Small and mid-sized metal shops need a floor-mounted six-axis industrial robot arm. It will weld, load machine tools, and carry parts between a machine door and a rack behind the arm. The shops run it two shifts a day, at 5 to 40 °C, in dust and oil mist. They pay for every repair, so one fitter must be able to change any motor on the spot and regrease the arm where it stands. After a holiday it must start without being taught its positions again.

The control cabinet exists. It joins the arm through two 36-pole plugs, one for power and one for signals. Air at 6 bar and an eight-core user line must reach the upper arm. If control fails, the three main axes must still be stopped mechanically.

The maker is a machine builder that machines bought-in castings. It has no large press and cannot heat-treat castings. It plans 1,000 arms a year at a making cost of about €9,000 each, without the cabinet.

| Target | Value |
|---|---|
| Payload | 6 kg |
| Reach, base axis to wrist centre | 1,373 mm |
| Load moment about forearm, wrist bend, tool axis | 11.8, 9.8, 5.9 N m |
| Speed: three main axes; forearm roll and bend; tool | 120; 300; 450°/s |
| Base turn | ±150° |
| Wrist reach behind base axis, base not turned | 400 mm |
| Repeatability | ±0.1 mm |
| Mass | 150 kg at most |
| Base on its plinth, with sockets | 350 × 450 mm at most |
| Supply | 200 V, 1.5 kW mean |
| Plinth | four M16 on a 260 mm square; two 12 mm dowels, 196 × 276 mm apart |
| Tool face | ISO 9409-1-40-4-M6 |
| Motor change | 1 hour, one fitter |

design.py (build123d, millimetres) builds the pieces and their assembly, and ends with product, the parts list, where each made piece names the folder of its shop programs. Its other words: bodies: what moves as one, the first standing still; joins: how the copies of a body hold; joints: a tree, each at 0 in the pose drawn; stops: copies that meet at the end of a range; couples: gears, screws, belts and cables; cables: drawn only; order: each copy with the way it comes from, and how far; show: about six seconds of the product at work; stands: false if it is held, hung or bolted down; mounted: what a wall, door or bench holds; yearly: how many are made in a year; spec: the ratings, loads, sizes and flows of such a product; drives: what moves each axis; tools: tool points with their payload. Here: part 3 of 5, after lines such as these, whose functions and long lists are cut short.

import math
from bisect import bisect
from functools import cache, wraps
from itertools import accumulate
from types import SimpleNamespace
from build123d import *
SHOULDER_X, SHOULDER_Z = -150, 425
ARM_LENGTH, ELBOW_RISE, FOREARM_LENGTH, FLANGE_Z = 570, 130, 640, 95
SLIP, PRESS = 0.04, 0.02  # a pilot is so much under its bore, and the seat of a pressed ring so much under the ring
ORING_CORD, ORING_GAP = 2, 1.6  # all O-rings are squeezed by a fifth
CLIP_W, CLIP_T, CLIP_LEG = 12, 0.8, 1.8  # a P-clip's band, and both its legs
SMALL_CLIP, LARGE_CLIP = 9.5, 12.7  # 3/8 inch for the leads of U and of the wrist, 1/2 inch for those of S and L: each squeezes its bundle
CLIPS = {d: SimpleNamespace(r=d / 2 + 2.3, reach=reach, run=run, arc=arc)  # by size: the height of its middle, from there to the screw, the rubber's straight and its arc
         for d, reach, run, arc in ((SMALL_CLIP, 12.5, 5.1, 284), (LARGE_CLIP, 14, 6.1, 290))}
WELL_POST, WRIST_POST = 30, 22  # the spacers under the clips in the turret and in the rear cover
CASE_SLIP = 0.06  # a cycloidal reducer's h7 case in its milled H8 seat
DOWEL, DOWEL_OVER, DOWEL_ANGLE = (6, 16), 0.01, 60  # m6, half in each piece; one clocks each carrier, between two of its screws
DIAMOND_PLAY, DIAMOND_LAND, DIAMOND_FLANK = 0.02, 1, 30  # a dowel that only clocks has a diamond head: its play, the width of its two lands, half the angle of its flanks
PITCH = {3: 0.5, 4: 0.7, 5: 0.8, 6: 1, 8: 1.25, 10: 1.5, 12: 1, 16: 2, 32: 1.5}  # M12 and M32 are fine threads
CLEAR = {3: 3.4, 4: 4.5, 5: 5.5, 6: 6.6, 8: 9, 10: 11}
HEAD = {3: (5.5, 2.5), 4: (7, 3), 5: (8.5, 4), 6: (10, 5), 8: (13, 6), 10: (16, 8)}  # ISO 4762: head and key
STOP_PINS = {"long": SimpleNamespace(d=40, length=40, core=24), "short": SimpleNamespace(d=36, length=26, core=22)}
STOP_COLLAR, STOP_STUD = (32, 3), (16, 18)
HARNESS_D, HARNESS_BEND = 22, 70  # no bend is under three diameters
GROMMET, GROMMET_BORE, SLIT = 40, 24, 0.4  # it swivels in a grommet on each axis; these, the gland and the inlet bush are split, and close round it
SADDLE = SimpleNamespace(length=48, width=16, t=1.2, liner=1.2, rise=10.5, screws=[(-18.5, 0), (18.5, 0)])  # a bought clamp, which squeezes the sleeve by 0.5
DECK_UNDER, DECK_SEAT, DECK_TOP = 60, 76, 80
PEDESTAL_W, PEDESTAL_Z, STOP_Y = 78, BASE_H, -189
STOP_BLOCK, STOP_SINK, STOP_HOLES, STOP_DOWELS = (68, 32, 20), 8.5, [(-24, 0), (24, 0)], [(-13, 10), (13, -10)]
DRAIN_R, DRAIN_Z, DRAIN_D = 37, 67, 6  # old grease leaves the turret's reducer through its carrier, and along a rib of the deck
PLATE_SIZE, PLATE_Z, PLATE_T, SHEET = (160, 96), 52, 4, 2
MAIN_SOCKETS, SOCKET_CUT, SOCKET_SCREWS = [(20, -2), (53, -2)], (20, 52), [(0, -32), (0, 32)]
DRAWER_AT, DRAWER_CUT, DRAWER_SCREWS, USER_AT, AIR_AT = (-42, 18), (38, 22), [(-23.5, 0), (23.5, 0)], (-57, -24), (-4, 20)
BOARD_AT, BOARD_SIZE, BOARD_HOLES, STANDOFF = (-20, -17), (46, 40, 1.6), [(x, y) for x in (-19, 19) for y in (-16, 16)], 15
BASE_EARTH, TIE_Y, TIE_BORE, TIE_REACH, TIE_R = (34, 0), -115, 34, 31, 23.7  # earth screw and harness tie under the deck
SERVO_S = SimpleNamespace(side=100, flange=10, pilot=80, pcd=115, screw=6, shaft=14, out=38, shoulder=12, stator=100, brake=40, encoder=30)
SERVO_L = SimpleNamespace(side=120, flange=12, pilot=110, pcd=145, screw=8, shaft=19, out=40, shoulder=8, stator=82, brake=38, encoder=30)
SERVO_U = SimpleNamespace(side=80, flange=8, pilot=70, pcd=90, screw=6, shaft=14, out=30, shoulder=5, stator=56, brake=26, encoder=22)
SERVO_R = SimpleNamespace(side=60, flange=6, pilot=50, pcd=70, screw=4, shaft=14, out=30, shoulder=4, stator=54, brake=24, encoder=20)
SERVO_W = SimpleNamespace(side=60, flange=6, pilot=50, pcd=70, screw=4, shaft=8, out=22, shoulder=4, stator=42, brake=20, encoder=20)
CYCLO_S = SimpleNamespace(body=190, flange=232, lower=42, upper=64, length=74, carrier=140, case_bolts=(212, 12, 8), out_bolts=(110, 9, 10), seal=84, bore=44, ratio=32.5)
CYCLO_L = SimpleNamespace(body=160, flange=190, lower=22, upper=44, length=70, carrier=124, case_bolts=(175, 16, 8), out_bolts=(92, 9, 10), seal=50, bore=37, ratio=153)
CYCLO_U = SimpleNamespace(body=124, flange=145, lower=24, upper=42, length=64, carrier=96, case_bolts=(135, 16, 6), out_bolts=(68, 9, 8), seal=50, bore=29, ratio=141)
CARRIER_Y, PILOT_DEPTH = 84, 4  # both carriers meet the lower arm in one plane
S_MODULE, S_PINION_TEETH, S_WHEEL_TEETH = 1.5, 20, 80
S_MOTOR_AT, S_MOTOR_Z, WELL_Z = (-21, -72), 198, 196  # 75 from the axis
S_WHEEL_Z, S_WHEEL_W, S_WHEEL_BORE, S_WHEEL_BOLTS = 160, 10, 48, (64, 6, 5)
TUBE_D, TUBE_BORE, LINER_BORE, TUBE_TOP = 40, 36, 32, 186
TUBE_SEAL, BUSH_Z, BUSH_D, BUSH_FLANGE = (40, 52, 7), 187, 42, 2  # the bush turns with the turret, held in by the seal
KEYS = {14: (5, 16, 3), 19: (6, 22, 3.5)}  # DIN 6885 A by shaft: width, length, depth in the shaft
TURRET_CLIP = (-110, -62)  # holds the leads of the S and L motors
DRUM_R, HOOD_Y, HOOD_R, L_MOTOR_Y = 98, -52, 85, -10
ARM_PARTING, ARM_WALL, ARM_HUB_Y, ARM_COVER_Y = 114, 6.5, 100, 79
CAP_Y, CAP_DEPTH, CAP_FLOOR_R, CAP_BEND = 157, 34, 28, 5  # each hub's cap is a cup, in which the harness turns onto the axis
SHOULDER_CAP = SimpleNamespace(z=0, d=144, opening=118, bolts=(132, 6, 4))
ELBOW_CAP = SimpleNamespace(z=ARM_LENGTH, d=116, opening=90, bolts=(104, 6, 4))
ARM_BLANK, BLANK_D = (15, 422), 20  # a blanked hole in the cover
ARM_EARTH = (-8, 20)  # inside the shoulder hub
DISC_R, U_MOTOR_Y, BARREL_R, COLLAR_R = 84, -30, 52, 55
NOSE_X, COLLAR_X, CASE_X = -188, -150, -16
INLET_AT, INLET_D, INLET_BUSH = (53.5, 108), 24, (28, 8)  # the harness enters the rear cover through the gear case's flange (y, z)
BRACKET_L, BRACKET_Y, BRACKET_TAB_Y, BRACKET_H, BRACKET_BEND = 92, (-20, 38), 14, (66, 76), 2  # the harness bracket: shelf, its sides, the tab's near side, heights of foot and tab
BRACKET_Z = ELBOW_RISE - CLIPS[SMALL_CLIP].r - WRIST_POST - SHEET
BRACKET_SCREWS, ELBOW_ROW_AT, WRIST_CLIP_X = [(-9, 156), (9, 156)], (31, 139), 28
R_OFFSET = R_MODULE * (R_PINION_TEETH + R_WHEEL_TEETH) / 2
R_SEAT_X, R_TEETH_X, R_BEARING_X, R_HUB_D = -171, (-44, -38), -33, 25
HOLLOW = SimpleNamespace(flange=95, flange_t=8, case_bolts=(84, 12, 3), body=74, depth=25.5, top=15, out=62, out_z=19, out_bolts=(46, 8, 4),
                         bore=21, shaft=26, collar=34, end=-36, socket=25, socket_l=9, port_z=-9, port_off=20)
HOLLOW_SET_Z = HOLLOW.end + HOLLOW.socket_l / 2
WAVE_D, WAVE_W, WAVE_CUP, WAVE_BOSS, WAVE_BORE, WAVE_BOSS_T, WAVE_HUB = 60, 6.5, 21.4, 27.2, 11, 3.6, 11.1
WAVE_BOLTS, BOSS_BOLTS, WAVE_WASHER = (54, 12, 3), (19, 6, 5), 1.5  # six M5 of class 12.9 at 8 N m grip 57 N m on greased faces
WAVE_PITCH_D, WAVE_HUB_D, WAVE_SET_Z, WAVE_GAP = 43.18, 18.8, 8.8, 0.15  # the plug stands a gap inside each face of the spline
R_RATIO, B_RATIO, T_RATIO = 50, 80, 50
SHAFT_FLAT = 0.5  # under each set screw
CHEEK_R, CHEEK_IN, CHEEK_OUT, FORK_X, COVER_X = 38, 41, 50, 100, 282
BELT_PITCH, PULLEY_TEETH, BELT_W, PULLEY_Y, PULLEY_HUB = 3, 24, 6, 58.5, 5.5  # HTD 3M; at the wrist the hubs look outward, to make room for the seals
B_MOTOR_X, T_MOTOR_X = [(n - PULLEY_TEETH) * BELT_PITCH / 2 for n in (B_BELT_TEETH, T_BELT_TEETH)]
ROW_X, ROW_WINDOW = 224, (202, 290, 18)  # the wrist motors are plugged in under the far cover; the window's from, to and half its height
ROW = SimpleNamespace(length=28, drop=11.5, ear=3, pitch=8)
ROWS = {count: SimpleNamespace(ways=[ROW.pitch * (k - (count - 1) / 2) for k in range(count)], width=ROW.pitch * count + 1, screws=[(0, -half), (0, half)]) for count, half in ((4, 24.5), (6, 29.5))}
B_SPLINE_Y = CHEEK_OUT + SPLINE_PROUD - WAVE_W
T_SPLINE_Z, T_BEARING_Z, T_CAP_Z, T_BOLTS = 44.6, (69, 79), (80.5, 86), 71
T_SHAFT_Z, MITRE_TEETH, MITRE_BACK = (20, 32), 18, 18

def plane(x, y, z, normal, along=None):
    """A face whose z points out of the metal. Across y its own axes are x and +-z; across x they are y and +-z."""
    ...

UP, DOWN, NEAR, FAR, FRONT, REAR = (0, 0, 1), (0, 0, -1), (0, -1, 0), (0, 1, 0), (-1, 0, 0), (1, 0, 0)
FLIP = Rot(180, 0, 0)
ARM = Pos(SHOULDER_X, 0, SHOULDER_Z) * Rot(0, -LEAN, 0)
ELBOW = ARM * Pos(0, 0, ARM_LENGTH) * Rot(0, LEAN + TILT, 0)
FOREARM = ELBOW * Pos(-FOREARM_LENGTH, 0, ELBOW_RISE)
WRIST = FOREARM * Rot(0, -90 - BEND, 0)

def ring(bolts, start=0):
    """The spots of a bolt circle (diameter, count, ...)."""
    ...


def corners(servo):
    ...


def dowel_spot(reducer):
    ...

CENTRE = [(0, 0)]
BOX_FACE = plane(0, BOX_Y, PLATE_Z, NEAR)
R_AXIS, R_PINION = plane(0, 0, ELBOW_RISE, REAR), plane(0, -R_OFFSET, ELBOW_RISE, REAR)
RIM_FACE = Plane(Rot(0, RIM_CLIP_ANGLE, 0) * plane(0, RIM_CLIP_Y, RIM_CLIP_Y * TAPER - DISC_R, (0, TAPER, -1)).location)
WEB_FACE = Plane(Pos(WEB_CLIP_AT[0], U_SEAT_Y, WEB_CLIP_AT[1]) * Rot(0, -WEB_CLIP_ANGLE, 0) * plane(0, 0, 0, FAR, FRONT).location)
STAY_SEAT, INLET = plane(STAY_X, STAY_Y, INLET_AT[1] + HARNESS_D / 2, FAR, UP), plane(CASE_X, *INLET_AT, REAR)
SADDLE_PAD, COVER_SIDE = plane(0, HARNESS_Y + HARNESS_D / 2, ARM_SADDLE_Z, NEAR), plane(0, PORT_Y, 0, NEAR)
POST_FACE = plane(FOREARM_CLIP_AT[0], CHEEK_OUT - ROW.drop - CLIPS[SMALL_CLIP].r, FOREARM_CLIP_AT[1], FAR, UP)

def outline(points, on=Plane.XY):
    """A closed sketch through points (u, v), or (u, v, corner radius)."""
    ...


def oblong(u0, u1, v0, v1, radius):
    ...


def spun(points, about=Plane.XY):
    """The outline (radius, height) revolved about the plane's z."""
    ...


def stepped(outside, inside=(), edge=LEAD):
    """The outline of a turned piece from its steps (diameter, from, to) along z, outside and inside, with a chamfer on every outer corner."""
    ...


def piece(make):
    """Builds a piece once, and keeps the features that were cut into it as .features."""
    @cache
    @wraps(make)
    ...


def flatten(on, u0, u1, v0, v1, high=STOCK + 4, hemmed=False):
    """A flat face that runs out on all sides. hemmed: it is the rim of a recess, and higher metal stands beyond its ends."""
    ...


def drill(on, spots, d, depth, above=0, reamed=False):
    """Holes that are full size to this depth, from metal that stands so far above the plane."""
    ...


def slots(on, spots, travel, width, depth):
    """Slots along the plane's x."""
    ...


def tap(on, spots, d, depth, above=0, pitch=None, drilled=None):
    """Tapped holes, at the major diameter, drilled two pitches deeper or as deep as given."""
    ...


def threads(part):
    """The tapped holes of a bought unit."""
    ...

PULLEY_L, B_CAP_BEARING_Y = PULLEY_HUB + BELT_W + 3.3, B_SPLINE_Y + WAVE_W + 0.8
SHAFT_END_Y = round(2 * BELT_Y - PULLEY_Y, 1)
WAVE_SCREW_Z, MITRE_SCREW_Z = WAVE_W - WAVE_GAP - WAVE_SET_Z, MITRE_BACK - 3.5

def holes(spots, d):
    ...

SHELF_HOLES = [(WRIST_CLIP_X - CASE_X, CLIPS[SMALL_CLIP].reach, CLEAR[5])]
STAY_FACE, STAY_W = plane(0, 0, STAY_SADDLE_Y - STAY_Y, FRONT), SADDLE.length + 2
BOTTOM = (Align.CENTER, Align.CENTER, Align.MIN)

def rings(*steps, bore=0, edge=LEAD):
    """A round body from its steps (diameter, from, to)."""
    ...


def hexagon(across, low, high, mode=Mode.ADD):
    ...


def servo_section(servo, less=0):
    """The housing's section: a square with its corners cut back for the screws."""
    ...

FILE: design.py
def servo_plugs(servo):
    """Height over the axis, place along it and size of the power plug and of the encoder plug. Their leads leave along x."""
    flying = servo in (SERVO_R, SERVO_W)  # the two smallest have flying leads, whose outlets stay within their square
    size = 6 if flying else min(servo.side / 7 - 0.5, 16)
    brake_r, encoder_r = servo.side * (0.4 if flying else 0.47), servo.side * 0.37
    return [(brake_r + size / 2 - 0.5, -servo.stator - servo.brake / 2, size), (encoder_r + size / 2 - 0.5, -servo.stator - servo.brake - servo.encoder * 0.4, size)]


def servo_plug(height, z, size):
    with Locations((0, height - 1, z)):
        Box(2 * size, size + 2, size * 1.2)
    with Locations(plane(0, height, z, REAR)):
        Cylinder(size * 0.45, 3 * size)


SERVOS = {"S": SERVO_S, "L": SERVO_L, "U": SERVO_U, "R": SERVO_R, "W": SERVO_W}


@piece
def make_servo_stator(size):
    """The flange's face is z = 0 and the shaft points up."""
    servo = SERVOS[size]
    with BuildPart() as stator:
        with BuildSketch():
            Rectangle(servo.side, servo.side)
            Circle(servo.pcd / 2 + HEAD[servo.screw][0] * 0.75, mode=Mode.INTERSECT)
            holes(corners(servo), CLEAR[servo.screw])
        extrude(amount=-servo.flange)
        extrude(servo_section(servo, 1.5), -servo.stator)
        extrude(Pos(0, 0, -servo.flange - 6) * servo_section(servo), 2 * servo.flange + 6 - servo.stator)
        add(rings((servo.pilot, -1, 3)))
        add(rings((servo.shaft + 4.2, -servo.stator, 4), edge=0), mode=Mode.SUBTRACT)
        add(rings((servo.side * 0.5 + 1, -servo.stator, -servo.flange - 6), edge=0), mode=Mode.SUBTRACT)
    return stator.part


@piece
def make_servo_rotor(size):
    servo = SERVOS[size]
    brake, journal = -servo.stator - servo.brake, servo.shaft + 4
    with BuildPart() as rotor:
        add(rings((servo.side * 0.45, brake - 9, brake - 7), (servo.shaft, brake - 7, brake), (journal, brake, brake + 9), (servo.side * 0.62, brake + 9, brake + 13), (journal, brake + 13, 3 - servo.stator),
                  (servo.side * 0.5, 3 - servo.stator, -servo.flange - 8), (journal, -servo.flange - 8, servo.shoulder), (servo.shaft, servo.shoulder, servo.out), edge=0.4))  # code disc, brake disc, magnets, shaft
        if servo.shaft in KEYS:
            width, length, sunk = KEYS[servo.shaft]
            slots(plane(servo.shaft / 2, 0, servo.out - 3 - length / 2, REAR, UP), CENTRE, length - width, width, sunk)
            tap(plane(0, 0, servo.out, UP), CENTRE, 6 if size == "L" else 5, 16)
        else:
            flatten(plane(servo.shaft / 2 - SHAFT_FLAT, 0, servo.out, REAR), -5, 5, -15, 0, 1)
    return rotor.part


@piece
def make_servo_brake(size):
    servo = SERVOS[size]
    low, (height, z, plug) = -servo.stator - servo.brake, servo_plugs(servo)[0]
    with BuildPart() as brake:
        extrude(Pos(0, 0, low) * servo_section(servo, servo.side - 2 * (height - plug / 2 + 0.5)), servo.brake)
        servo_plug(height, z, plug)
        add(rings((servo.shaft + 4.2, low, low + 8.8), (servo.side * 0.62 + 2, low + 8.8, low + 13.2), (servo.shaft + 6, low + 13.2, -servo.stator), edge=0), mode=Mode.SUBTRACT)
    return brake.part


@piece
def make_servo_encoder(size):
    servo = SERVOS[size]
    top, (height, z, plug) = -servo.stator - servo.brake, servo_plugs(servo)[1]
    end, d = top - servo.encoder, 2 * (height - plug / 2 + 0.5)
    with BuildPart() as encoder:
        add(rings((d * 0.6, end, end + 3), (d, end + 3, top), edge=1.2))
        servo_plug(height, z, plug)
        with PolarLocations(d * 0.39, 4):  # the heads of the cap's screws
            add(rings((servo.screw + 1, end + 1, end + 4)))
        add(rings((servo.side * 0.5, top - 12, top), edge=0), mode=Mode.SUBTRACT)
        add(rings((d * 0.36, end - 1, end + 1.5), edge=0), mode=Mode.SUBTRACT)
    return encoder.part


CYCLOS = {"S": CYCLO_S, "L": CYCLO_L, "U": CYCLO_U}
MAIN_BEARING_W, ORING_AT = 11, 5


def main_bearing_seats(size):
    return (13, CYCLOS[size].length - 3 - MAIN_BEARING_W)


@piece
def make_cycloidal_case(size):
    """The carrier's face is z = 0, and the motor comes from above."""
    unit, (low, high) = CYCLOS[size], main_bearing_seats(size)
    groove_z, seat = unit.upper + ORING_AT, unit.body - 14
    with BuildPart() as case:
        add(spun(stepped([(unit.body, 6, unit.lower), (unit.flange, unit.lower, unit.upper), (unit.body - CASE_SLIP, unit.upper, unit.length)],
                         [(seat, 6, low + MAIN_BEARING_W), (unit.carrier + 2, low + MAIN_BEARING_W, high), (seat, high, unit.length)], 0.8)))
        add(rings((unit.body + 1, groove_z - 1.35, groove_z + 1.35), bore=unit.body - 2 * ORING_GAP, edge=0), mode=Mode.SUBTRACT)
        drill(plane(0, 0, unit.upper, UP), ring(unit.case_bolts, 180 / unit.case_bolts[1]), CLEAR[unit.case_bolts[2]], unit.upper - unit.lower + 0.1)
    return case.part


@piece
def make_cycloidal_carrier(size):
    unit = CYCLOS[size]
    with BuildPart() as carrier:
        add(rings((unit.carrier - SLIP, 0, PILOT_DEPTH + 1), (unit.carrier, PILOT_DEPTH + 1, unit.length - 2), bore=unit.bore, edge=0.8))
        if size == "S":
            add(rings((64.2, 52.9, 58.1), (58.2, 58.1, unit.length), edge=0), mode=Mode.SUBTRACT)
            drill(plane(0, 0, 0, DOWN), [(-DRAIN_R, 0)], DRAIN_D, unit.length)
        drill(plane(*dowel_spot(unit), 0, DOWN), CENTRE, DOWEL[0], DOWEL[1] / 2 + 1, reamed=True)
        tap(plane(0, 0, 0, DOWN), ring(unit.out_bolts), unit.out_bolts[2], 18)
    return carrier.part


@piece
def make_main_bearing(size):
    inner, outer, w = CYCLOS[size].carrier / 2, CYCLOS[size].body / 2 - 7, MAIN_BEARING_W
    mid = (inner + outer) / 2
    with BuildPart() as bearing:
        add(spun([(inner, 0), (mid - 1, 0), (mid, 2), (mid + 1, 0), (outer, 0), (outer, w), (mid + 1, w), (mid, w - 2), (mid - 1, w), (inner, w)]))
    return bearing.part


@piece
def make_centre_input():
    """The hollow reducer's input gear, with the flange that takes the centre gear."""
    top = S_WHEEL_Z - DECK_SEAT
    with BuildPart() as gear:
        add(rings((64, 53, 58), (58, 58, top - 9), (74, top - 9, top), (S_WHEEL_BORE - SLIP, top, top + 6), bore=TUBE_D + 2))
        tap(plane(0, 0, top, UP), ring(S_WHEEL_BOLTS), 5, 9)
    return gear.part


INPUT_REACH = {"L": 26, "U": 40}  # of an input gear beyond its motor's shaft


@piece
def make_input_gear(size):
    """On the motor's axis, from its flange."""
    servo, hub = SERVOS[size], CYCLOS[size].bore - 3
    (width, _, sunk), tip = KEYS[servo.shaft], servo.out + INPUT_REACH[size]
    with BuildPart() as gear:
        add(spun(stepped([(hub, servo.shoulder + 0.5, tip - 12), (hub - 10, tip - 12, tip)], [(servo.shaft, servo.shoulder + 0.5, servo.out), (CLEAR[6 if size == "L" else 5], servo.out, tip)])))
        Box(servo.shaft / 2 + width - sunk + 0.3, width, servo.out, align=(Align.MIN, Align.CENTER, Align.MIN), mode=Mode.SUBTRACT)
    return gear.part


@piece
def make_hollow_housing():
    """The flange's seat is z = 0, and the output looks up."""
    u = HOLLOW
    with BuildPart() as housing:
        add(spun(stepped([(u.body - SLIP, -u.depth, 0), (u.flange, 0, u.flange_t), (u.body, u.flange_t, u.top)], [(u.shaft + 0.4, -u.depth, 2), (u.out + 0.4, 2, u.top)], 0.8)))
        drill(plane(0, 0, u.flange_t, UP), ring(u.case_bolts, 15), 3.5, u.flange_t + 0.1)
        for x, y in ring((u.body, 2), math.degrees(math.asin(2 * u.port_off / u.body))):  # grease in and out
            drill(plane(x, y, u.port_z, (x, y, 0), UP), CENTRE, 5, 12)
    return housing.part


@piece
def make_hollow_output():
    with BuildPart() as output:
        add(rings((HOLLOW.out - SLIP, 2.2, HOLLOW.out_z), bore=HOLLOW.shaft + 0.4))
        tap(plane(0, 0, HOLLOW.out_z, UP), ring(HOLLOW.out_bolts), 4, 8)
    return output.part


@piece
def make_hollow_input():
    u, floor = HOLLOW, HOLLOW.end + HOLLOW.socket_l
    with BuildPart() as shaft:
        add(spun(stepped([(u.collar, u.end, -u.depth - 0.4), (u.shaft, -u.depth - 0.4, u.out_z - 1)], [(u.socket, u.end, floor), (u.bore, floor, u.out_z - 1)])))
        for x, y, _ in (REAR, NEAR):
            tap(plane(x * u.collar / 2, y * u.collar / 2, HOLLOW_SET_Z, (x, y, 0)), CENTRE, 3, 5.2)
    return shaft.part


@piece
def make_circular_spline():
    """The strain wave set's cup hangs below z = 0; its fine teeth are drawn as smooth faces."""
    with BuildPart() as spline:
        add(rings((WAVE_D, 0, WAVE_W), bore=43.3))
        drill(plane(0, 0, WAVE_W, UP), ring(WAVE_BOLTS, 15), 3.5, WAVE_W + 1)
    return spline.part


@piece
def make_flexspline():
    r, t, low, boss = 21.45, 0.5, -WAVE_CUP, WAVE_BOSS / 2
    with BuildPart() as cup:
        add(spun([(WAVE_BORE / 2, low), (boss, low), (boss, low + t / 2), (r - 4 * t, low + t / 2), (r - t / 2, low + 4 * t), (r - t / 2, -t), (r, 0), (r, WAVE_W - 0.1), (r - 1.5 * t, WAVE_W - 0.1),
                  (r - 1.5 * t, low + 4.5 * t), (r - 4.5 * t, low + 1.5 * t), (boss, low + 1.5 * t), (boss, low + WAVE_BOSS_T), (WAVE_BORE / 2, low + WAVE_BOSS_T)]))
        drill(plane(0, 0, low + WAVE_BOSS_T, UP), ring(BOSS_BOLTS), CLEAR[BOSS_BOLTS[2]], WAVE_BOSS_T + 1)
    return cup.part


@piece
def make_wave_generator():
    """The plug's back is z = 0. It is fitted turned over, with its hub toward the cup's floor."""
    ball, mid = 0.07 * WAVE_PITCH_D, 0.41 * WAVE_PITCH_D
    with BuildPart() as plug:
        Cylinder(0.475 * WAVE_PITCH_D, WAVE_W - 2 * WAVE_GAP, align=BOTTOM)
        add(rings((2 * mid + 0.8 * ball, WAVE_W / 2, WAVE_W), bore=2 * mid - 0.8 * ball, edge=0), mode=Mode.SUBTRACT)  # the gap between the thin bearing's races
        with Locations((0, 0, WAVE_W / 2)):
            with PolarLocations(mid, 23):
                Sphere(ball / 2)
        Cylinder(WAVE_HUB_D / 2, WAVE_HUB, align=BOTTOM)
        Hole(4)
        with Locations(*(plane(0, 0, WAVE_SET_Z, way) for way in (REAR, NEAR))):
            Cylinder(1.5, WAVE_HUB_D / 2, align=BOTTOM, mode=Mode.SUBTRACT)
    return plug.part

WAVE_THREADS = [{"male": False, "d": 3, "pitch": PITCH[3], "from": [4 * x, 4 * y, WAVE_SET_Z], "to": [WAVE_HUB_D / 2 * x, WAVE_HUB_D / 2 * y, WAVE_SET_Z]} for x, y, _ in (NEAR, REAR)]


@piece
def make_inner_ring(d, outer, width):
    with BuildPart() as part:
        add(rings((d + 0.32 * (outer - d), 0, width), bore=d, edge=0))
    return part.part


@piece
def make_outer_ring(d, outer, width):
    """With the balls and the shields."""
    r = (d + 0.32 * (outer - d)) / 2 + 0.2
    with BuildPart() as part:
        add(spun([(r, 0.3), (outer / 2 - 0.15 * (outer - d), 0.3), (outer / 2 - 0.15 * (outer - d), 0), (outer / 2, 0), (outer / 2, width),
                  (outer / 2 - 0.15 * (outer - d), width), (outer / 2 - 0.15 * (outer - d), width - 0.3), (r, width - 0.3)]))
    return part.part


@piece
def make_crossed_outer(outer, width, pitch, roller):
    p, h, c = pitch / 2 + 0.25, roller * 0.707, width / 2
    with BuildPart() as part:
        add(spun([(p, 0), (outer / 2 - 0.5, 0), (outer / 2, 0.5), (outer / 2, width - 0.5), (outer / 2 - 0.5, width), (p, width), (p, c + h), (p + h, c), (p, c - h)]))
    return part.part


@piece
def make_crossed_inner(d, width, pitch, roller):
    """The row of crossed rollers is drawn as one ridge."""
    p, h, c = pitch / 2, roller * 0.707, width / 2
    with BuildPart() as part:
        add(spun([(d / 2, 0.5), (d / 2 + 0.5, 0), (p - 0.25, 0), (p - 0.25, c - h), (p, c - h), (p + h, c), (p, c + h), (p - 0.25, c + h), (p - 0.25, width), (d / 2 + 0.5, width), (d / 2, width - 0.5)]))
    return part.part


@piece
def make_lip_seal(d, outer, width):
    """The air side is z = 0; the lip is drawn as it sits on the shaft."""
    r, h, w = (d - SLIP) / 2, (outer - d + SLIP) / 2, width
    shape = [(0.93, 0), (1, 0.1), (1, 0.9), (0.93, 1), (0.72, 1), (0.72, 0.28), (0.4, 0.28), (0.4, 0.9), (0.2, 0.9), (0, 0.72), (0.2, 0.28), (0.2, 0)]
    with BuildPart() as seal:
        add(spun([(r + a * h, b * w) for a, b in shape]))
    return seal.part


@piece
def make_o_ring(bore_d):
    with BuildPart() as part:
        Torus((bore_d + ORING_CORD) / 2, ORING_CORD / 2)
    return part.part


@piece
def make_mitre_gear():
    """Module 1, with the apex at the origin and the first tooth on +x."""
    pitch = math.pi / 4
    base, cone = math.asin(math.sin(pitch) * math.cos(math.radians(20))), MITRE_TEETH / 2 / math.sin(pitch)
    involute = lambda a: math.acos(math.cos(a) / math.cos(base)) / math.sin(base) - math.acos(math.tan(base) / math.tan(a)) if a > base else 0
    flank = [(math.tan(a), (math.pi / 2 - 0.12) / MITRE_TEETH + involute(pitch) - involute(a)) for a in (pitch + math.atan(k / cone) for k in (-1.25, -0.6, -0.1, 0.45, 1))]
    rim = [(r, 2 * math.pi * k / MITRE_TEETH + side * a) for k in range(MITRE_TEETH) for side in (-1, 1) for r, a in flank[::-side]]
    with BuildPart() as gear:
        add(Solid.make_loft([Wire.make_polygon([(z * r * math.cos(a), z * r * math.sin(a), z) for r, a in rim]) for z in (5, 11.5)], ruled=True))
        add(spun([(0, 7.1), (5.2, 7.1), (7, 5.3), (10.2, 7.8), (7, 11), (0, 11)]), mode=Mode.INTERSECT)
        add(rings((13, 10, MITRE_BACK), edge=0.3))
        Cylinder(3, MITRE_BACK, align=BOTTOM, mode=Mode.SUBTRACT)
        tap(plane(6.5, 0, MITRE_SCREW_Z, REAR), CENTRE, 3, 4.2)
    return gear.part


PULLEY_R, BELT_LAND, BELT_BACK = PULLEY_TEETH * BELT_PITCH / (2 * math.pi), 0.38, 0.8


@piece
def make_pulley():
    """HTD 3M; the hub's end is z = 0."""
    tip, low, high = PULLEY_R - BELT_LAND, PULLEY_HUB + 1, PULLEY_L - 1
    with BuildPart() as pulley:
        add(rings((15, 0, PULLEY_HUB), (26, PULLEY_HUB, low), (2 * tip, low, high), (26, high, PULLEY_L), bore=8, edge=0))
        with BuildSketch(Plane.XY.offset(low)):
            with PolarLocations(tip, PULLEY_TEETH):
                add(outline([(0.3, 1.05), (-1.28, 0.92, 0.85), (-1.28, -0.92, 0.85), (0.3, -1.05)]))
        extrude(amount=high - low, mode=Mode.SUBTRACT)
        tap(plane(7.5, 0, PULLEY_HUB / 2, REAR), CENTRE, 3, 4.5)
    return pulley.part


@piece
def make_belt(count):
    """Round two pulleys, at the origin and along +x; its width is centred on z = 0."""
    run, turn = (count - PULLEY_TEETH) * BELT_PITCH / 2, math.pi * PULLEY_R

    def along(s, h):
        s, r = s % (2 * (run + turn)), PULLEY_R + h
        side, s = (1, s) if s < run + turn else (-1, s - run - turn)
        x, y = (s - run / 2, r) if s < run else (run / 2 + r * math.sin((s - run) / PULLEY_R), r * math.cos((s - run) / PULLEY_R))
        return run / 2 + side * x, side * y

    tooth = [(-1, 0), (-0.7, 0.85), (-0.3, 1.15), (0.3, 1.15), (0.7, 0.85), (1, 0)]
    inside = Wire.make_polygon([along(k * BELT_PITCH + u, -BELT_LAND - depth) for k in range(count) for u, depth in tooth])
    with BuildSketch() as back:
        with Locations((run / 2, 0)):
            SlotCenterToCenter(run, 2 * (PULLEY_R + BELT_BACK))
    with BuildPart() as belt:
        extrude(Pos(0, 0, -BELT_W / 2) * Face(back.wire(), [inside]), BELT_W, dir=UP)
    return belt.part


@piece
def make_cap_screw(d, length):
    head, key = HEAD[d]
    tip = min(0.12 * d, 0.6)
    with BuildPart() as screw:
        add(spun([(0, -length), (d / 2 - tip, -length), (d / 2, tip - length), (d / 2, 0), (head / 2, 0), (head / 2, 0.9 * d), (0.45 * head, d), (0, d)]))
        hexagon(key, 0.45 * d, d, Mode.SUBTRACT)
    return screw.part


@piece
def make_button_screw(d, length):
    with BuildPart() as screw:
        add(spun([(0, -length), (0.38 * d, -length), (d / 2, 0.12 * d - length), (d / 2, 0), (0.95 * d, 0), (0.95 * d, 0.08 * d), (0.75 * d, 0.36 * d), (0.4 * d, 0.55 * d), (0, 0.55 * d)]))
        hexagon(0.625 * d, 0.22 * d, d, Mode.SUBTRACT)
    return screw.part


@piece
def make_set_screw():
    with BuildPart() as screw:
        add(spun([(0, -4), (1.15, -4), (1.5, -3.65), (1.5, 0), (0, 0)]))
        hexagon(1.5, -1.6, 0, Mode.SUBTRACT)
    return screw.part


@piece
def make_nut(d, across, height, collar=0):
    """collar: the height of a nylon insert."""
    with BuildPart() as nut:
        hexagon(across, 0, height)
        add(spun([(d / 2, 0), (across / 2, 0), (across * 0.7, across * 0.115), (across * 0.7, height - across * 0.115), (across / 2, height), (d / 2, height)]), mode=Mode.INTERSECT)
        if collar:
            add(spun([(d / 2, height), (across * 0.47, height), (across * 0.4, height + collar), (d / 2, height + collar)]))
    return nut.part


@piece
def make_washer(d, outer, thickness):
    with BuildPart() as washer:
        add(rings((outer, 0, thickness), bore=d, edge=0))
    return washer.part


@piece
def make_key(shaft):
    width, length, _ = KEYS[shaft]
    with BuildPart() as key:
        with BuildSketch():
            SlotOverall(length, width)
        extrude(amount=width)
    return key.part


@piece
def make_circlip(groove_d, width, lug, thickness):
    """Sprung into its groove; width and lug count outward on a shaft, and are negative in a bore."""
    r = groove_d / 2
    with BuildPart() as clip:
        with BuildSketch():
            Circle(max(r, r + width))
            Circle(min(r, r + width), mode=Mode.SUBTRACT)
            eyes = [((r + lug / 2) * math.sin(a), -(r + lug / 2) * math.cos(a)) for a in (way * 0.95 * abs(lug) / (r + lug / 2) for way in (-1, 1))]
            with Locations(*eyes):
                Circle(abs(lug) * 0.48)
            holes(eyes, abs(lug) * 0.45)
            Rectangle(abs(lug), 2 * r, align=(Align.CENTER, Align.MAX), mode=Mode.SUBTRACT)
        extrude(amount=thickness)
    return clip.part


@piece
def make_eye_bolt():
    with BuildPart() as bolt:  # DIN 580 M10
        add(spun([(0, -17), (4.1, -17), (5, -16.1), (5, 0), (12.5, 0), (12.5, 3.6), (7, 8), (0, 8)]))
        with Locations(plane(0, 0, 22.6, NEAR)):
            Torus(17.5, 5)
    return bolt.part


@piece
def make_grease_nipple():
    with BuildPart() as nipple:  # DIN 71412 A
        add(spun([(0, -5.5), (3, -5.5), (3, 0), (2.2, 3), (2.2, 5.5), (3.25, 7.5), (2.3, 10), (0, 10)]))
        hexagon(7, 0, 3)
    return nipple.part


@piece
def make_drain_plug():
    with BuildPart() as plug:
        add(rings((6, -6, 0), (10, 0, 3), edge=0.4))
        hexagon(3, 0, 3, Mode.SUBTRACT)
    return plug.part


@piece
def make_relief_valve():
    with BuildPart() as valve:
        add(rings((6, -6, 0), (8, 0, 9), (5, 9, 11), edge=0.4))
        hexagon(9, 0, 4)
    return valve.part


@piece
def make_taper_plug():
    with BuildPart() as plug:  # DIN 906 M10 x 1
        add(rings((10, -8, 0)))
        hexagon(5, -4, 0, Mode.SUBTRACT)
    return plug.part


@piece
def make_dowel():
    with BuildPart() as dowel:
        add(rings((DOWEL[0] + DOWEL_OVER, 0, DOWEL[1]), edge=0.4))
    return dowel.part


@piece
def make_diamond_pin():
    """The round shank is pressed into the casting. The head bears on two lands, toward +y and -y, and is relieved along x."""
    (d, length), head = DOWEL, DOWEL[0] - DIAMOND_PLAY
    tip = head / 2 + DIAMOND_LAND / 2 / math.tan(math.radians(DIAMOND_FLANK))
    waist = tip * math.tan(math.radians(DIAMOND_FLANK))
    with BuildPart() as pin:
        add(rings((d + DOWEL_OVER, 0, length / 2), (head, length / 2, length), edge=0.4))
        with BuildSketch(Plane.XY.offset(length / 2)):
            Circle(d)
            Polygon((waist, 0), (0, tip), (-waist, 0), (0, -tip), mode=Mode.SUBTRACT)
        extrude(amount=length / 2, mode=Mode.SUBTRACT)
    return pin.part


@piece
def make_stop_pin(size):
    """Its collar seats on z = 0."""
    pin, (collar, high) = STOP_PINS[size], STOP_COLLAR
    with BuildPart() as core:
        add(rings((STOP_STUD[0], -STOP_STUD[1], 0), (collar, 0, high), (pin.core, high, high + pin.length), edge=0.8))
        hexagon(12, high + pin.length - 10, high + pin.length, Mode.SUBTRACT)
    return core.part


@piece
def make_buffer(size):
    pin = STOP_PINS[size]
    with BuildPart() as sleeve:
        add(rings((pin.d, STOP_COLLAR[1], STOP_COLLAR[1] + pin.length), bore=pin.core, edge=1))
    return sleeve.part


@piece
def make_tube_bush():
    bell = (BUSH_D - LINER_BORE) / 2 - 0.5
    with BuildPart() as bush:
        add(spun([(LINER_BORE / 2, 0, 1), (TUBE_SEAL[1] / 2 - 0.2, 0), (TUBE_SEAL[1] / 2 - 0.2, BUSH_FLANGE), (BUSH_D / 2, BUSH_FLANGE), (BUSH_D / 2, 10), (LINER_BORE / 2, 10, bell)]))
    return bush.part


@piece
def make_connector_row(count):
    """Its leads run along x, and its ears' underside is z = 0."""
    size = ROWS[count]
    ears = size.screws[1][1] + 4.5
    with BuildPart() as row:
        extrude(outline(oblong(-5, 5, -ears, ears, 3)), ROW.ear, dir=UP)
        extrude(outline(oblong(-6, 6, -size.width / 2, size.width / 2, 1), Plane.XY.offset(ROW.ear)), ROW.ear + ROW.drop + 4.5, dir=DOWN)
        with Locations(*[(0, y, -ROW.drop) for y in size.ways]):
            Box(ROW.length, 7, 8)
        drill(plane(0, 0, ROW.ear, UP), size.screws, CLEAR[4], ROW.ear + 0.1)
    return row.part


def slit():
    """Where a split ring opens, toward +x."""
    add(Solid.make_box(40, SLIT, 80).moved(Pos(0, -SLIT / 2, -40)), mode=Mode.SUBTRACT)


@piece
def make_grommet(hole, bore_d):
    """The sheet's outer face is z = 0. Without a bore it is a blanking plug."""
    with BuildPart() as grommet:
        add(rings((hole + 3, -SHEET - 1.5, -SHEET), (hole, -SHEET, 0), (hole + 6, 0, 2), bore=bore_d, edge=0.6))
        if bore_d:
            slit()
    return grommet.part


@piece
def make_inlet_bush():
    with BuildPart() as bush:
        add(rings((INLET_BUSH[0], -INLET_BUSH[1], 0), bore=HARNESS_D))
        slit()
    return bush.part


GLAND_D, GLAND_THREAD, GLAND_SPANNER, GLAND_H = 32, 12, 36, 27


@piece
def make_gland():
    with BuildPart() as gland:
        add(rings((GLAND_D, -GLAND_THREAD, 0), (GLAND_D - 1, 0, 9), (GLAND_SPANNER, 9, 21), (GLAND_D - 1, 21, GLAND_H), edge=1))
        hexagon(GLAND_SPANNER, 0, 6)
        Cylinder(HARNESS_D / 2, 60, mode=Mode.SUBTRACT)
        slit()
    return gland.part


@piece
def make_saddle_band():
    """The harness runs along y over the origin."""
    r, foot = HARNESS_D / 2 + SADDLE.liner + SADDLE.t / 2, SADDLE.t / 2
    with BuildPart() as band:
        with BuildLine(Plane.XZ) as middle:
            FilletPolyline((SADDLE.length / 2, foot), (r, foot), (r, SADDLE.rise), radius=2)
            CenterArc((0, SADDLE.rise), r, 0, 180)
            FilletPolyline((-r, SADDLE.rise), (-r, foot), (-SADDLE.length / 2, foot), radius=2)
        with BuildSketch(plane(SADDLE.length / 2, 0, foot, FRONT)) as strip:
            Rectangle(SADDLE.width, SADDLE.t)
        sweep(strip.sketch, middle.line)
        with Locations(*SADDLE.screws):
            Cylinder(CLEAR[4] / 2, 4 * SADDLE.t, mode=Mode.SUBTRACT)
    return band.part


@piece
def make_saddle_liner():
    with BuildPart() as liner:
        with BuildSketch(Plane.XZ):
            SlotCenterToCenter(2 * SADDLE.rise, HARNESS_D + 2 * SADDLE.liner, rotation=90)
            SlotCenterToCenter(2 * SADDLE.rise, HARNESS_D, rotation=90, mode=Mode.SUBTRACT)
        extrude(amount=SADDLE.width / 2 + 1, both=True)
        split(bisect_by=Plane.XY.offset(3))
    return liner.part


@piece
def make_clip_band(d):
    """The harness runs along y over the origin, and the screw is at +x."""
    clip = CLIPS[d]
    r, bend, upper, end = clip.r - CLIP_T / 2, 1.5 + CLIP_T / 2, CLIP_LEG - CLIP_T / 2, clip.reach + CLIP_W / 2
    fall = math.degrees(math.asin((clip.r - upper - bend) / (r + bend)))
    knee = (r + bend) * math.cos(math.radians(fall))
    with BuildPart() as band:
        with BuildLine(Plane.XZ) as middle:
            Line((end, CLIP_T / 2), (0, CLIP_T / 2))
            CenterArc((0, clip.r), r, -90, -270 - fall)
            CenterArc((knee, upper + bend), bend, 180 - fall, 90 + fall)
            Line((knee, upper), (end, upper))
        with BuildSketch(plane(end, 0, CLIP_T / 2, FRONT)) as strip:
            Rectangle(CLIP_W, CLIP_T)
        sweep(strip.sketch, middle.line)
        with Locations((clip.reach, 0)):
            Cylinder(2.65, 10, mode=Mode.SUBTRACT)
        fillet(band.edges().filter_by(Axis.Z).group_by(Axis.X)[-1], 0.4 * CLIP_W)
    return band.part


@piece
def make_clip_liner(d):
    with BuildPart() as liner:
        with BuildSketch(Plane.YZ) as channel:
            with Locations((0, 0.75)):
                Rectangle(CLIP_W + 2.4, 3.1)
            with Locations((0, CLIP_T / 2)):
                Rectangle(CLIP_W + 0.1, CLIP_T + 0.1, mode=Mode.SUBTRACT)
            with Locations((0, -0.5)):
                Rectangle(CLIP_W - 4, 1.2, mode=Mode.SUBTRACT)
        extrude(amount=CLIPS[d].run)
        revolve(channel.sketch, Axis((0, 0, CLIPS[d].r), FAR), CLIPS[d].arc)
        split(bisect_by=Plane.XY)
    return liner.part


TIE_EYE, TIE_T, TIE_W, TIE_HEAD = 2.2, 1.6, 7.6, (11.8, 12.8, 7.6)
LUG_T, LUG_BARREL, LUG_SLEEVE, SPRING_WASHER, TOOTHED_WASHER = 0.75, 3.3, (7, 17), 1.2, 0.6


@piece
def make_cable_tie():
    """The harness runs along y through the origin, and the screw eye's back faces -x."""
    r = TIE_BORE / 2
    with BuildPart() as tie:
        with Locations((-r - TIE_T / 2, 0, -r - TIE_HEAD[2] / 2)):
            Box(*TIE_HEAD)
            fillet(tie.edges().filter_by(Axis.Z), TIE_HEAD[0] / 5)
            fillet(tie.faces().sort_by(Axis.Z)[0].edges(), TIE_T / 3)
            Box(2 * TIE_T, TIE_W + 0.6, TIE_HEAD[2], mode=Mode.SUBTRACT)
            Box(TIE_T, TIE_W, TIE_HEAD[2])
        with BuildSketch(Plane.XZ):
            Circle(r + TIE_T)
            Rectangle(r + TIE_T, r + TIE_T, align=Align.MAX)
            Circle(r, mode=Mode.SUBTRACT)
            Rectangle(r, r, align=Align.MAX, mode=Mode.SUBTRACT)
        extrude(amount=TIE_W / 2, both=True)
        with BuildSketch(plane(-TIE_R, 0, -TIE_REACH, REAR)):
            Circle(6.4)
            Rectangle(9, 7.4, align=(Align.CENTER, Align.MIN))
            Circle(3.2, mode=Mode.SUBTRACT)
        extrude(amount=TIE_EYE)
    return tie.part


@piece
def make_ring_terminal():
    """Its screw is on z, and the wire leaves along +x."""
    with BuildPart() as lug:
        with BuildSketch():
            Circle(4)
            Rectangle(LUG_SLEEVE[0] - 0.2, 0.85 * LUG_BARREL, align=(Align.MIN, Align.CENTER))
            Circle(2.65, mode=Mode.SUBTRACT)
        extrude(amount=LUG_T)
        with BuildSketch(plane(LUG_SLEEVE[0] - 0.8, 0, LUG_BARREL / 2, REAR)):
            Circle(LUG_BARREL / 2)
            Circle(LUG_BARREL / 2 - LUG_T, mode=Mode.SUBTRACT)
        extrude(amount=4.8)
    return lug.part


@piece
def make_terminal_sleeve():
    with BuildPart() as sleeve:
        with BuildSketch(plane(LUG_SLEEVE[0], 0, LUG_BARREL / 2, REAR)):
            Circle(LUG_BARREL / 2 + 0.5)
            Circle(LUG_BARREL / 2 + 0.03, mode=Mode.SUBTRACT)
        extrude(amount=LUG_SLEEVE[1] - LUG_SLEEVE[0])
        fillet(sleeve.edges().filter_by(GeomType.CIRCLE).group_by(Axis.X)[-1].sort_by(SortBy.RADIUS)[-1], 0.2)
    return sleeve.part


@piece
def make_main_socket():
    """The plate's outer face is z = 0."""
    with BuildPart() as socket:
        extrude(outline(oblong(-14, 14, -37, 37, 4)), 4, dir=UP)
        extrude(outline(oblong(-12.5, 12.5, -28, 28, 4)), 22, dir=UP)
        extrude(outline(oblong(-9.7, 9.7, -25.7, 25.7, 2)), 16, dir=DOWN)
        extrude(outline(oblong(-10, 10, -25.5, 25.5, 2), Plane.XY.offset(12)), 10, dir=UP, mode=Mode.SUBTRACT)
        with Locations((0, 0, 12)):
            with GridLocations(4.4, 5, 4, 9):
                Cylinder(0.8, 7, align=BOTTOM)
        with Locations(*[plane(0, y, 14, REAR) for y in (-22, 22)]):  # pivots of the latch
            Cylinder(2.5, 30)
        drill(plane(0, 0, 4, UP), SOCKET_SCREWS, CLEAR[3], 5)
    return socket.part


@piece
def make_battery_drawer():
    w, h = [v / 2 - 0.3 for v in DRAWER_CUT]
    with BuildPart() as drawer:
        extrude(outline(oblong(-27, 27, -14, 14, 3)), 4, dir=UP)
        extrude(outline(oblong(-w, w, -h, h, 2)), 50, dir=DOWN)
        extrude(outline(oblong(-w, w, -h, h, 2)), 7, dir=UP)
        extrude(outline(oblong(-10, 10, -8, -3, 2), Plane.XY.offset(4)), 4, dir=UP, mode=Mode.SUBTRACT)  # finger pull
        drill(plane(0, 0, 4, UP), DRAWER_SCREWS, CLEAR[3], 5)
    return drawer.part


FITTING_TAIL = 10


@piece
def make_user_socket():
    with BuildPart() as socket:
        add(rings((12, -FITTING_TAIL, 0), (19, 0, 3), (15, 3, 6), (18, 6, 14), edge=0.8))
        with Locations((0, 0, 14)):
            Cylinder(5, 4, mode=Mode.SUBTRACT)
    return socket.part


@piece
def make_air_fitting():
    with BuildPart() as fitting:
        add(rings((12, -FITTING_TAIL, 0), (11.5, 0, 12), (13, 12, 14), edge=0.4))
        hexagon(14, 0, 5)
        Cylinder(3, 40, mode=Mode.SUBTRACT)
    return fitting.part


# ---- Where the pieces go

def on(face, spots=CENTRE, frame=Location()):
    """A place at each spot of a face."""
    return [frame * face.location * Pos(*spot) for spot in spots]


def key_seat(servo):
    _, length, sunk = KEYS[servo.shaft]
    return plane(servo.shaft / 2 - sunk, 0, servo.out - 3 - length / 2, REAR, UP).location


def set_screw_at(d, z):
    """Its tip bears on the shaft's flat."""
    return plane(d / 2 - SHAFT_FLAT + 4, 0, z, REAR).location


def two_set_screws(frame, d=8, z=WAVE_SCREW_Z, slip=0):
    """One on the shaft's flat, and one square to it."""
    return [frame * set_screw_at(d, z), frame * Rot(0, 0, 90) * set_screw_at(d - slip + 2 * SHAFT_FLAT, z)]


def clip_loop(d):
    """From a clip's screw to its loop, which lies toward +x."""
    return Pos(CLIPS[d].reach, 0, 0) * Rot(0, 0, 180)


def Z(height):
    return Pos(0, 0, height)


PLATE_FACE = BOX_FACE.offset(PLATE_T)
BOARD = BOX_FACE.location * Pos(*BOARD_AT, -STANDOFF) * FLIP
S_UNIT, L_UNIT, U_UNIT = Z(DECK_SEAT), plane(SHOULDER_X, CARRIER_Y, SHOULDER_Z, NEAR).location, ELBOW * plane(0, CARRIER_Y, 0, NEAR).location
L_OUTPUT, U_OUTPUT = [ARM * plane(0, CARRIER_Y, z, NEAR).location for z in (0, ARM_LENGTH)]
S_MESH = math.degrees(math.atan2(S_MOTOR_AT[1], S_MOTOR_AT[0]))
S_WHEEL = Z(S_WHEEL_Z) * Rot(0, 0, S_MESH)
S_PINION = Pos(*S_MOTOR_AT, S_MOTOR_Z - SERVO_S.out - 1) * Rot(0, 0, S_MESH + 180 / S_PINION_TEETH)
S_SHAFT = S_PINION * Z(SERVO_S.out + 1) * FLIP
S_SERVO = plane(*S_MOTOR_AT, S_MOTOR_Z, DOWN).location
L_SERVO = plane(SHOULDER_X, L_MOTOR_Y, SHOULDER_Z, FAR, UP).location
U_SERVO = ELBOW * plane(0, U_MOTOR_Y, 0, FAR, DOWN).location
R_SERVO = ELBOW * plane(CASE_X, -R_OFFSET, ELBOW_RISE, FRONT, NEAR).location
R_SHAFT = R_SERVO * Rot(0, 0, 180)
SPINDLE, LAYSHAFT = ELBOW * R_AXIS.location, ELBOW * R_PINION.location
R_UNIT, SHELF = SPINDLE * Z(R_SEAT_X) * FLIP, ELBOW * Pos(CASE_X, 0, BRACKET_Z)
B_AXIS, T_AXIS = [FOREARM * plane(0, 0, 0, way).location for way in (FAR, NEAR)]  # outward through the two cheeks
B_SERVO, T_SERVO = B_AXIS * Pos(B_MOTOR_X, 0, CHEEK_OUT), T_AXIS * Pos(T_MOTOR_X, 0, CHEEK_OUT)
T_SHAFT = T_SERVO * Rot(0, 0, 180 / PULLEY_TEETH)
B_WAVE, B_CUP = B_AXIS * Z(B_SPLINE_Y), WRIST * plane(0, B_SPLINE_Y, 0, FAR).location
T_WAVE = WRIST * plane(0, 0, T_SPLINE_Z, DOWN).location
CROSS = WRIST * plane(0, 0, 0, NEAR).location * Rot(0, 0, 90)
BOSS_TOP, MOTOR_PULLEY, WRIST_PULLEY = WAVE_BOSS_T - WAVE_CUP, PULLEY_Y - CHEEK_OUT, Z(SHAFT_END_Y) * FLIP
SHOULDER_FLOOR, ELBOW_FLOOR = [ARM * plane(0, CAP_Y + CAP_DEPTH, cap.z, NEAR).location for cap in (SHOULDER_CAP, ELBOW_CAP)]
ARM_SADDLE, STAY, RIM_CLIP, WEB_CLIP = ARM * SADDLE_PAD.location, ELBOW * STAY_SEAT.location, ELBOW * RIM_FACE.location, ELBOW * WEB_FACE.location
STAY_SADDLE, FOREARM_CLIP = STAY * STAY_FACE.location, FOREARM * POST_FACE.location
WELL_CLIP, WRIST_CLIP = Pos(*TURRET_CLIP, WELL_Z + WELL_POST), SHELF * Pos(*SHELF_HOLES[0][:2], SHEET + WRIST_POST) * Rot(0, 0, -90)
ELBOW_ROW, FOREARM_ROW = ELBOW * plane(CASE_X + BRACKET_L - SHEET - ROW.ear, *ELBOW_ROW_AT, REAR, NEAR).location, B_AXIS * Pos(ROW_X, 0, CHEEK_OUT)
STOP_SEAT, S_STOP = Pos(0, STOP_Y, PEDESTAL_Z), Pos(0, STOP_Y, PEDESTAL_Z + STOP_BLOCK[2])
STOP_DOWEL_LINE = math.degrees(math.atan2(*STOP_DOWELS[1][::-1]))  # the diamond is relieved toward the round dowel
TIE_LOOP, PLUG_BACK = plane(TIE_REACH, 0, TIE_R, REAR, UP).location, Z(WAVE_W - WAVE_GAP) * FLIP
BASE_LUG = plane(0, 0, DECK_UNDER, DOWN).location * Pos(*BASE_EARTH, TOOTHED_WASHER) * Rot(0, 0, 90)
ARM_LUG = ARM * plane(0, ARM_HUB_Y, 0, FAR).location * Pos(*ARM_EARTH, TOOTHED_WASHER)


def round_of(frame, z, spots, down=False):
    """Screws that stand on a frame's level z, heads up or down."""
    return [frame * Pos(*spot, z) * (FLIP if down else Location()) for spot in spots]


def dowel_in(frame, reducer):
    """The diamond's lands lie along the bolt circle."""
    return frame * Pos(*dowel_spot(reducer), -DOWEL[1] / 2) * Rot(0, 0, DOWEL_ANGLE)


def main_bearings(frame, size):
    return [frame * Z(z) for z in main_bearing_seats(size)]


# ---- The list of pieces

GREY, LIGHT_GREY, DARK_GREY, BLACK = "#9c9f99 paint", "#adafa8 paint", "#727670 paint", "black paint"
CAST_ALLOY, PLATE_ALLOY, BAR_ALLOY = "aluminium A356", "aluminium 6061-T6", "aluminium 6061-T6"
STEEL_SHEET, GEAR_STEEL, TOUGH_STEEL = "steel DC01", "case-hardening steel 16MnCr5", "alloy steel 42CrMo4"
MOTOR = {size: f"AC servo motor 200 V {watts} W, {torque} N m, with shaft seal, 24 V brake, absolute encoder and {ends}"
         for size, watts, torque, ends in (("S", 750, 2.4, "sockets"), ("L", 1000, 3.2, "sockets"), ("U", 450, 1.4, "sockets"),
                                           ("R", 200, 0.64, "flying leads with plugs"), ("W", 100, 0.32, "flying leads with plugs"))}
REDUCER = {"S": f"hollow cycloidal reducer with main bearings, {CYCLO_S.ratio} to 1, 490 N m", "L": f"cycloidal reducer with main bearings, {CYCLO_L.ratio} to 1, 410 N m",
           "U": f"cycloidal reducer with main bearings, {CYCLO_U.ratio} to 1, 167 N m", "R": f"hollow strain wave reducer unit 20, sealed, with crossed roller bearing, {R_RATIO} to 1, 25 N m",
           "B": f"strain wave reducer, cup component set 17, {B_RATIO} to 1, 22 N m", "T": f"strain wave reducer, cup component set 17, {T_RATIO} to 1, 16 N m"}
P_CLIP = {d: f"P-clip {d} mm, band 12 wide, rubber-lined steel, M5" for d in CLIPS}
STOP_PIN = {size: f"stop pin M16, hardened core {pin.core}, with bonded urethane sleeve {pin.d} x {pin.length}, 90 Shore A" for size, pin in STOP_PINS.items()}
TERMINAL, SADDLE_NAME = "crimp ring terminal M5, red, 0.5-1.5 mm2", f"two-hole saddle clip {HARNESS_D} mm, band {SADDLE.width} wide, rubber-lined steel, M4"
ROW_NAME = {count: f"row of {count} keyed, latching plug connectors in a holder, 6 poles each, 250 V 5 A" for count in ROWS}
GROMMET_NAME = f"split rubber grommet for a {GROMMET} mm hole, {GROMMET} x {GROMMET_BORE}, 2 mm panel"


def made(folder, material, finish):
    return {"folder": folder, "material": material, "finish": finish}


def standard(name):
    return {"bought": name}


def unit(name, grams, finish="steel", material="steel", **more):
    return {"bought": name, "grams": grams, "finish": finish, "material": material, **more}


def rubber(name, grams, **more):
    return unit(name, grams, "black rubber", "rubber NBR", **more)


def male(d, length, pitch=None):
    return [{"male": True, "d": d, "pitch": pitch or PITCH[d], "from": [0, 0, 0], "to": [0, 0, -length]}]


def spacer(length):
    return unit(f"round spacer, bore 5.3, outside 10, {length} long, aluminium", round(0.15 * length, 1), "aluminium", "aluminium")


NIPPLE = unit("grease nipple M6 x 1, cone head, straight", 2, "zinc steel", threads=male(6, 5.5))
PLUG = unit("screw plug M6 with hexagon socket and sealing face", 3, "zinc steel", threads=male(6, 6))
PIN = unit("dowel pin ISO 8734 6 m6 x 16, hardened", 3.5)
DIAMOND_PIN = unit("diamond locating pin 6 x 16, straight, shank m6, head f6, hardened", 2.7)


def copies(name, count):
    return [f"{name}-{k + 1}" for k in range(count)]


# The small ball bearings outside the grease are of the sealed kind, which their names here don't tell
# All screws on reducers are of class 12.9, tightened to 2 N m (M3), 4 (M4), 8 (M5), 13 (M6), 33 (M8) and 65 (M10).
PIECES = {
    "Base": made("base", "cast iron", DARK_GREY),
    "Cable tube": made("cable_tube", "mild steel S235", "steel"),
    "Tube liner": made("tube_liner", "PA6", "white plastic"),
    "Connector plate": made("connector_plate", "mild steel S235", DARK_GREY),
    "Plate screw": standard("ISO7380 M4x10"),
    "Power socket": unit("rectangular panel socket with latch, 36 poles and earth, 250 V 16 A", 110, "aluminium", "aluminium"),
    "Encoder socket": unit("rectangular panel socket with latch, 36 poles and screen, 50 V 5 A, keyed", 110, "aluminium", "aluminium"),
    "Socket screw": standard("ISO4762 M3x8"),
    "Battery drawer": unit("panel battery drawer with protected 3.6 V lithium cell", 45, BLACK, "ABS"),
    "Drawer screw": standard("ISO4762 M3x8"),
    "Base user socket": unit("circular panel socket M12, 8 poles, 30 V 2 A", 18, BLACK, "brass", threads=male(12, FITTING_TAIL)),
    "Base air fitting": unit("bulkhead push-in fitting M12 x 1 for 6 tube, 10 bar", 14, BLACK, "brass", threads=male(12, FITTING_TAIL)),
    "Fitting nut": standard("ISO4035 M12x1"),
    "Battery board": made("battery_board", "FR4", "green plastic"),
    "Board spacer": unit("round spacer M3 x 15, bore 3.2, outside 6, nylon", 0.3, "white plastic", "PA6"),
    "Board screw": standard("ISO4762 M3x20"),
    "Base toothed washer": unit("toothed lock washer DIN 6797 A M5, 5.3 x 10 x 0.6", 0.2, "zinc steel"),
    "Base earth terminal": unit(TERMINAL, 0.51, "tin", "copper"),
    "Base earth sleeve": unit(TERMINAL, 0.08, "red plastic", "PVC"),
    "Base earth washer": unit("spring lock washer DIN 127 B M5, 5.1 x 9.2 x 1.2", 0.4, "zinc steel"),
    "Base earth screw": standard("ISO4762 M5x10"),
    "Harness tie": unit("screw-mount tie M6, 7.6 wide, 540 N, closed on a 34 bundle", 5, "white plastic", "PA6"),
    "Tie screw": standard("ISO4762 M6x12"),
    "Stop block": made("stop_block", "mild steel S235", "blackened steel"),
    "Stop screw": standard("ISO4762 M8x25"),
    "Stop dowel": PIN,
    "Stop diamond pin": DIAMOND_PIN,
    "Stop pin": unit(STOP_PIN["long"], 175, "blackened steel", threads=male(*STOP_STUD)),
    "Buffer": unit(STOP_PIN["long"], 38, "black rubber", "TPU"),
    "S drain plug": unit("taper plug DIN 906 M10 x 1", 4, "zinc steel", threads=male(10, 8, 1)),
    "S dowel": DIAMOND_PIN,
    "Turret": made("turret", "cast iron", GREY),
    "Band": made("band", "aluminium 5052-H32", "#a3322c paint"),
    "Band screw": standard("ISO7380 M4x12"),
    "S reducer case": unit(REDUCER["S"], 5600, "blackened steel"),
    "S reducer carrier": unit(REDUCER["S"], 5500, threads=threads(make_cycloidal_carrier("S"))),
    "S main bearing": unit(REDUCER["S"], 550),
    "S reducer lip seal": rubber(REDUCER["S"], 50),
    "S O-ring": standard("ORING 183x2"),
    "S face O-ring": standard("ORING 84x2"),
    "S case screw": standard("ISO4762 M8x35"),
    "S carrier screw": standard("ISO4762 M10x30"),
    "S reducer input": unit(REDUCER["S"], 600, threads=threads(make_centre_input())),
    "Centre gear": made("centre_gear", GEAR_STEEL, "steel"),
    "Centre gear screw": standard("ISO4762 M5x12"),
    "Centre gear inner ring": unit("ball bearing 6810, 50 x 65 x 7", 16),
    "Centre gear outer ring": unit("ball bearing 6810, 50 x 65 x 7", 36),
    "Tube bush": unit("flanged cable bush with bell mouth, 42 x 32 x 10, nylon", 7, "white plastic", "PA6"),
    "Tube seal": rubber("rotary shaft seal 40 x 52 x 7, type A, nbr", 14),
    "S motor stator": unit(MOTOR["S"], 2500, BLACK, "aluminium"),
    "S motor rotor": unit(MOTOR["S"], 900, threads=threads(make_servo_rotor("S"))),
    "S motor brake": unit(MOTOR["S"], 850, BLACK, "aluminium"),
    "S motor encoder": unit(MOTOR["S"], 250, BLACK, "aluminium"),
    "S motor screw": standard("ISO4762 M6x18"),
    "Turret pinion": made("turret_pinion", GEAR_STEEL, "steel"),
    "S key": unit("parallel key DIN6885 A 5 x 5 x 16, steel C45", 3),
    "Pinion washer": unit("shaft end washer M5, 20 x 3, hardened", 7, "blackened steel"),
    "Pinion screw": standard("ISO4762 M5x16"),
    "S grease nipple": NIPPLE,
    "S vent plug": PLUG,
    "Eye bolt": unit("eye bolt DIN580 M10, 230 kg, steel C15E, zinc-plated", 93, "zinc steel", threads=male(10, 17)),
    "Turret clip spacer": spacer(WELL_POST),
    "Turret clip": unit(P_CLIP[LARGE_CLIP], 6, "zinc steel", flexible=True),
    "Turret clip liner": rubber(P_CLIP[LARGE_CLIP], 1.5, flexible=True),
    "Turret clip screw": standard("ISO7380 M5x40"),
    "L stop pin": unit(STOP_PIN["short"], 115, "blackened steel", threads=male(*STOP_STUD)),
    "L buffer": unit(STOP_PIN["short"], 20, "black rubber", "TPU"),
    "Gland": unit("split cable gland M32 x 1.5 for leads with plugs, clamps 18 to 25", 35, BLACK, "PA6", threads=male(GLAND_D, GLAND_THREAD)),
    "L reducer case": unit(REDUCER["L"], 3900, "blackened steel"),
    "L reducer carrier": unit(REDUCER["L"], 4400, threads=threads(make_cycloidal_carrier("L"))),
    "L main bearing": unit(REDUCER["L"], 350),
    "L reducer lip seal": rubber(REDUCER["L"], 40),
    "L O-ring": standard("ORING 154x2"),
    "L face O-ring": standard("ORING 50x2"),
    "L case screw": standard("ISO4762 M8x35"),
    "L dowel": DIAMOND_PIN,
    "L carrier washer": standard("ISO7089 M10"),
    "L carrier screw": standard("ISO4762 M10x30"),
    "L motor stator": unit(MOTOR["L"], 3900, BLACK, "aluminium"),
    "L motor rotor": unit(MOTOR["L"], 1500, threads=threads(make_servo_rotor("L"))),
    "L motor brake": unit(MOTOR["L"], 1250, BLACK, "aluminium"),
    "L motor encoder": unit(MOTOR["L"], 350, BLACK, "aluminium"),
    "L motor screw": standard("ISO4762 M8x25"),
    "L input gear": unit(REDUCER["L"], 250),
    "L key": unit("parallel key DIN6885 A 6 x 6 x 22, steel C45", 6),
    "L input screw": standard("ISO4762 M6x40"),
    "L grease nipple": NIPPLE,
    "L drain plug": PLUG,
    "Lower arm": made("lower_arm", CAST_ALLOY, GREY),
    "Shoulder cap": made("shoulder_cap", STEEL_SHEET, GREY),
    "Elbow cap": made("elbow_cap", STEEL_SHEET, GREY),
    "Shoulder cap screw": standard("ISO7380 M4x8"),
    "Elbow cap screw": standard("ISO7380 M4x8"),
    "Cap grommet": rubber(GROMMET_NAME, 6, flexible=True),
    "Arm cover": made("arm_cover", STEEL_SHEET, DARK_GREY),
    "Arm cover screw": standard("ISO7380 M4x8"),
    "Cover plug": rubber(f"rubber blanking grommet for a {BLANK_D} mm hole, 2 mm panel", 3, flexible=True),
    "Cover washer": unit("large or penny washer M5, 20 x 1.2, zinc steel", 3, "zinc steel"),
    "Cover middle screw": standard("ISO7380 M5x12"),
    "Arm saddle": unit(SADDLE_NAME, 12, "zinc steel"),
    "Arm saddle liner": rubber(SADDLE_NAME, 1.5, flexible=True),
    "Arm saddle screw": standard("ISO4762 M4x10"),

    "Arm toothed washer": unit("toothed lock washer DIN 6797 A M5, 5.3 x 10 x 0.6", 0.2, "zinc steel"),
    "Arm earth terminal": unit(TERMINAL, 0.51, "tin", "copper"),
    "Arm earth sleeve": unit(TERMINAL, 0.08, "red plastic", "PVC"),
    "Arm earth washer": unit("spring lock washer DIN 127 B M5, 5.1 x 9.2 x 1.2", 0.4, "zinc steel"),
    "Arm earth screw": standard("ISO4762 M5x10"),
    "Hose point screw": standard("ISO4762 M8x12"),
    "Elbow housing": made("elbow_housing", CAST_ALLOY, GREY),
    "U reducer case": unit(REDUCER["U"], 1950, "blackened steel"),
    "U reducer carrier": unit(REDUCER["U"], 2150, threads=threads(make_cycloidal_carrier("U"))),
    "U main bearing": unit(REDUCER["U"], 210),
    "U reducer lip seal": rubber(REDUCER["U"], 30),
    "U O-ring": standard("ORING 118x2"),
    "U face O-ring": standard("ORING 50x2"),
    "U case screw": standard("ISO4762 M6x30"),
    "U dowel": DIAMOND_PIN,
    "U carrier washer": standard("ISO7089 M8"),
    "U carrier screw": standard("ISO4762 M8x30"),
    "U motor stator": unit(MOTOR["U"], 1500, BLACK, "aluminium"),
    "U motor rotor": unit(MOTOR["U"], 550, threads=threads(make_servo_rotor("U"))),
    "U motor brake": unit(MOTOR["U"], 550, BLACK, "aluminium"),
    "U motor encoder": unit(MOTOR["U"], 200, BLACK, "aluminium"),
    "U motor screw": standard("ISO4762 M6x16"),
    "U input gear": unit(REDUCER["U"], 150),
    "U key": unit("parallel key DIN6885 A 5 x 5 x 16, steel C45", 3),
    "U input screw": standard("ISO4762 M5x50"),
    "U grease nipple": NIPPLE,
    "U drain plug": PLUG,
    "Elbow clip": unit(P_CLIP[SMALL_CLIP], 5.1, "zinc steel", flexible=True),
    "Elbow clip liner": rubber(P_CLIP[SMALL_CLIP], 1.2, flexible=True),
    "Elbow clip screw": standard("ISO7380 M5x10"),
    "Harness stay": made("harness_stay", STEEL_SHEET, GREY),
    "Stay screw": standard("ISO4762 M5x12"),
    "Stay saddle": unit(SADDLE_NAME, 12, "zinc steel"),
    "Stay saddle liner": rubber(SADDLE_NAME, 1.5, flexible=True),
    "Stay saddle screw": standard("ISO4762 M4x12"),
    "Stay saddle nut": standard("ISO10511 M4"),
    "U stop pin": unit(STOP_PIN["long"], 175, "blackened steel", threads=male(*STOP_STUD)),
    "U buffer": unit(STOP_PIN["long"], 38, "black rubber", "TPU"),
    "Top pad screw": standard("ISO4762 M8x10"),
    "Rear cover": made("rear_cover", CAST_ALLOY, GREY),
    "Rear cover screw": standard("ISO4762 M4x16"),
    "Arm air fitting": unit("bulkhead push-in fitting M12 x 1 for 6 tube, 10 bar", 14, BLACK, "brass", threads=male(12, FITTING_TAIL)),
    "Arm user socket": unit("circular panel socket M12, 8 poles, 30 V 2 A", 18, BLACK, "brass", threads=male(12, FITTING_TAIL)),
    "Harness bracket": made("harness_bracket", STEEL_SHEET, GREY),
    "Bracket screw": standard("ISO4762 M4x10"),
    "Inlet bush": rubber("split rubber cable bush 28 x 22 x 8", 2.3, flexible=True),
    "Wrist clip spacer": spacer(WRIST_POST),
    "Wrist clip": unit(P_CLIP[SMALL_CLIP], 5.1, "zinc steel", flexible=True),
    "Wrist clip liner": rubber(P_CLIP[SMALL_CLIP], 1.2, flexible=True),
    "Wrist clip screw": standard("ISO7380 M5x35"),
    "Wrist clip nut": standard("ISO7040 M5"),
    "Elbow connector": unit(ROW_NAME[6], 20, "black plastic", "PA6"),
    "Elbow connector screw": standard("ISO7380 M4x12"),
    "Elbow connector nut": standard("ISO4032 M4"),
    "R motor stator": unit(MOTOR["R"], 620, BLACK, "aluminium"),
    "R motor rotor": unit(MOTOR["R"], 280, threads=threads(make_servo_rotor("R"))),
    "R motor brake": unit(MOTOR["R"], 220, BLACK, "aluminium"),
    "R motor encoder": unit(MOTOR["R"], 80, BLACK, "aluminium"),
    "R motor screw": standard("ISO4762 M4x14"),
    "Roll pinion": made("roll_pinion", TOUGH_STEEL, "steel"),
    "R key": unit("parallel key DIN6885 A 5 x 5 x 16, steel C45", 3),
    "Roll pinion washer": unit("shaft end washer M5, 20 x 3, hardened", 7, "blackened steel"),
    "Roll pinion screw": standard("ISO4762 M5x16"),
    "R reducer housing": unit(REDUCER["R"], 940, "blackened steel"),
    "R reducer output": unit(REDUCER["R"], 280, threads=threads(make_hollow_output())),
    "R reducer input": unit(REDUCER["R"], 120, threads=threads(make_hollow_input())),
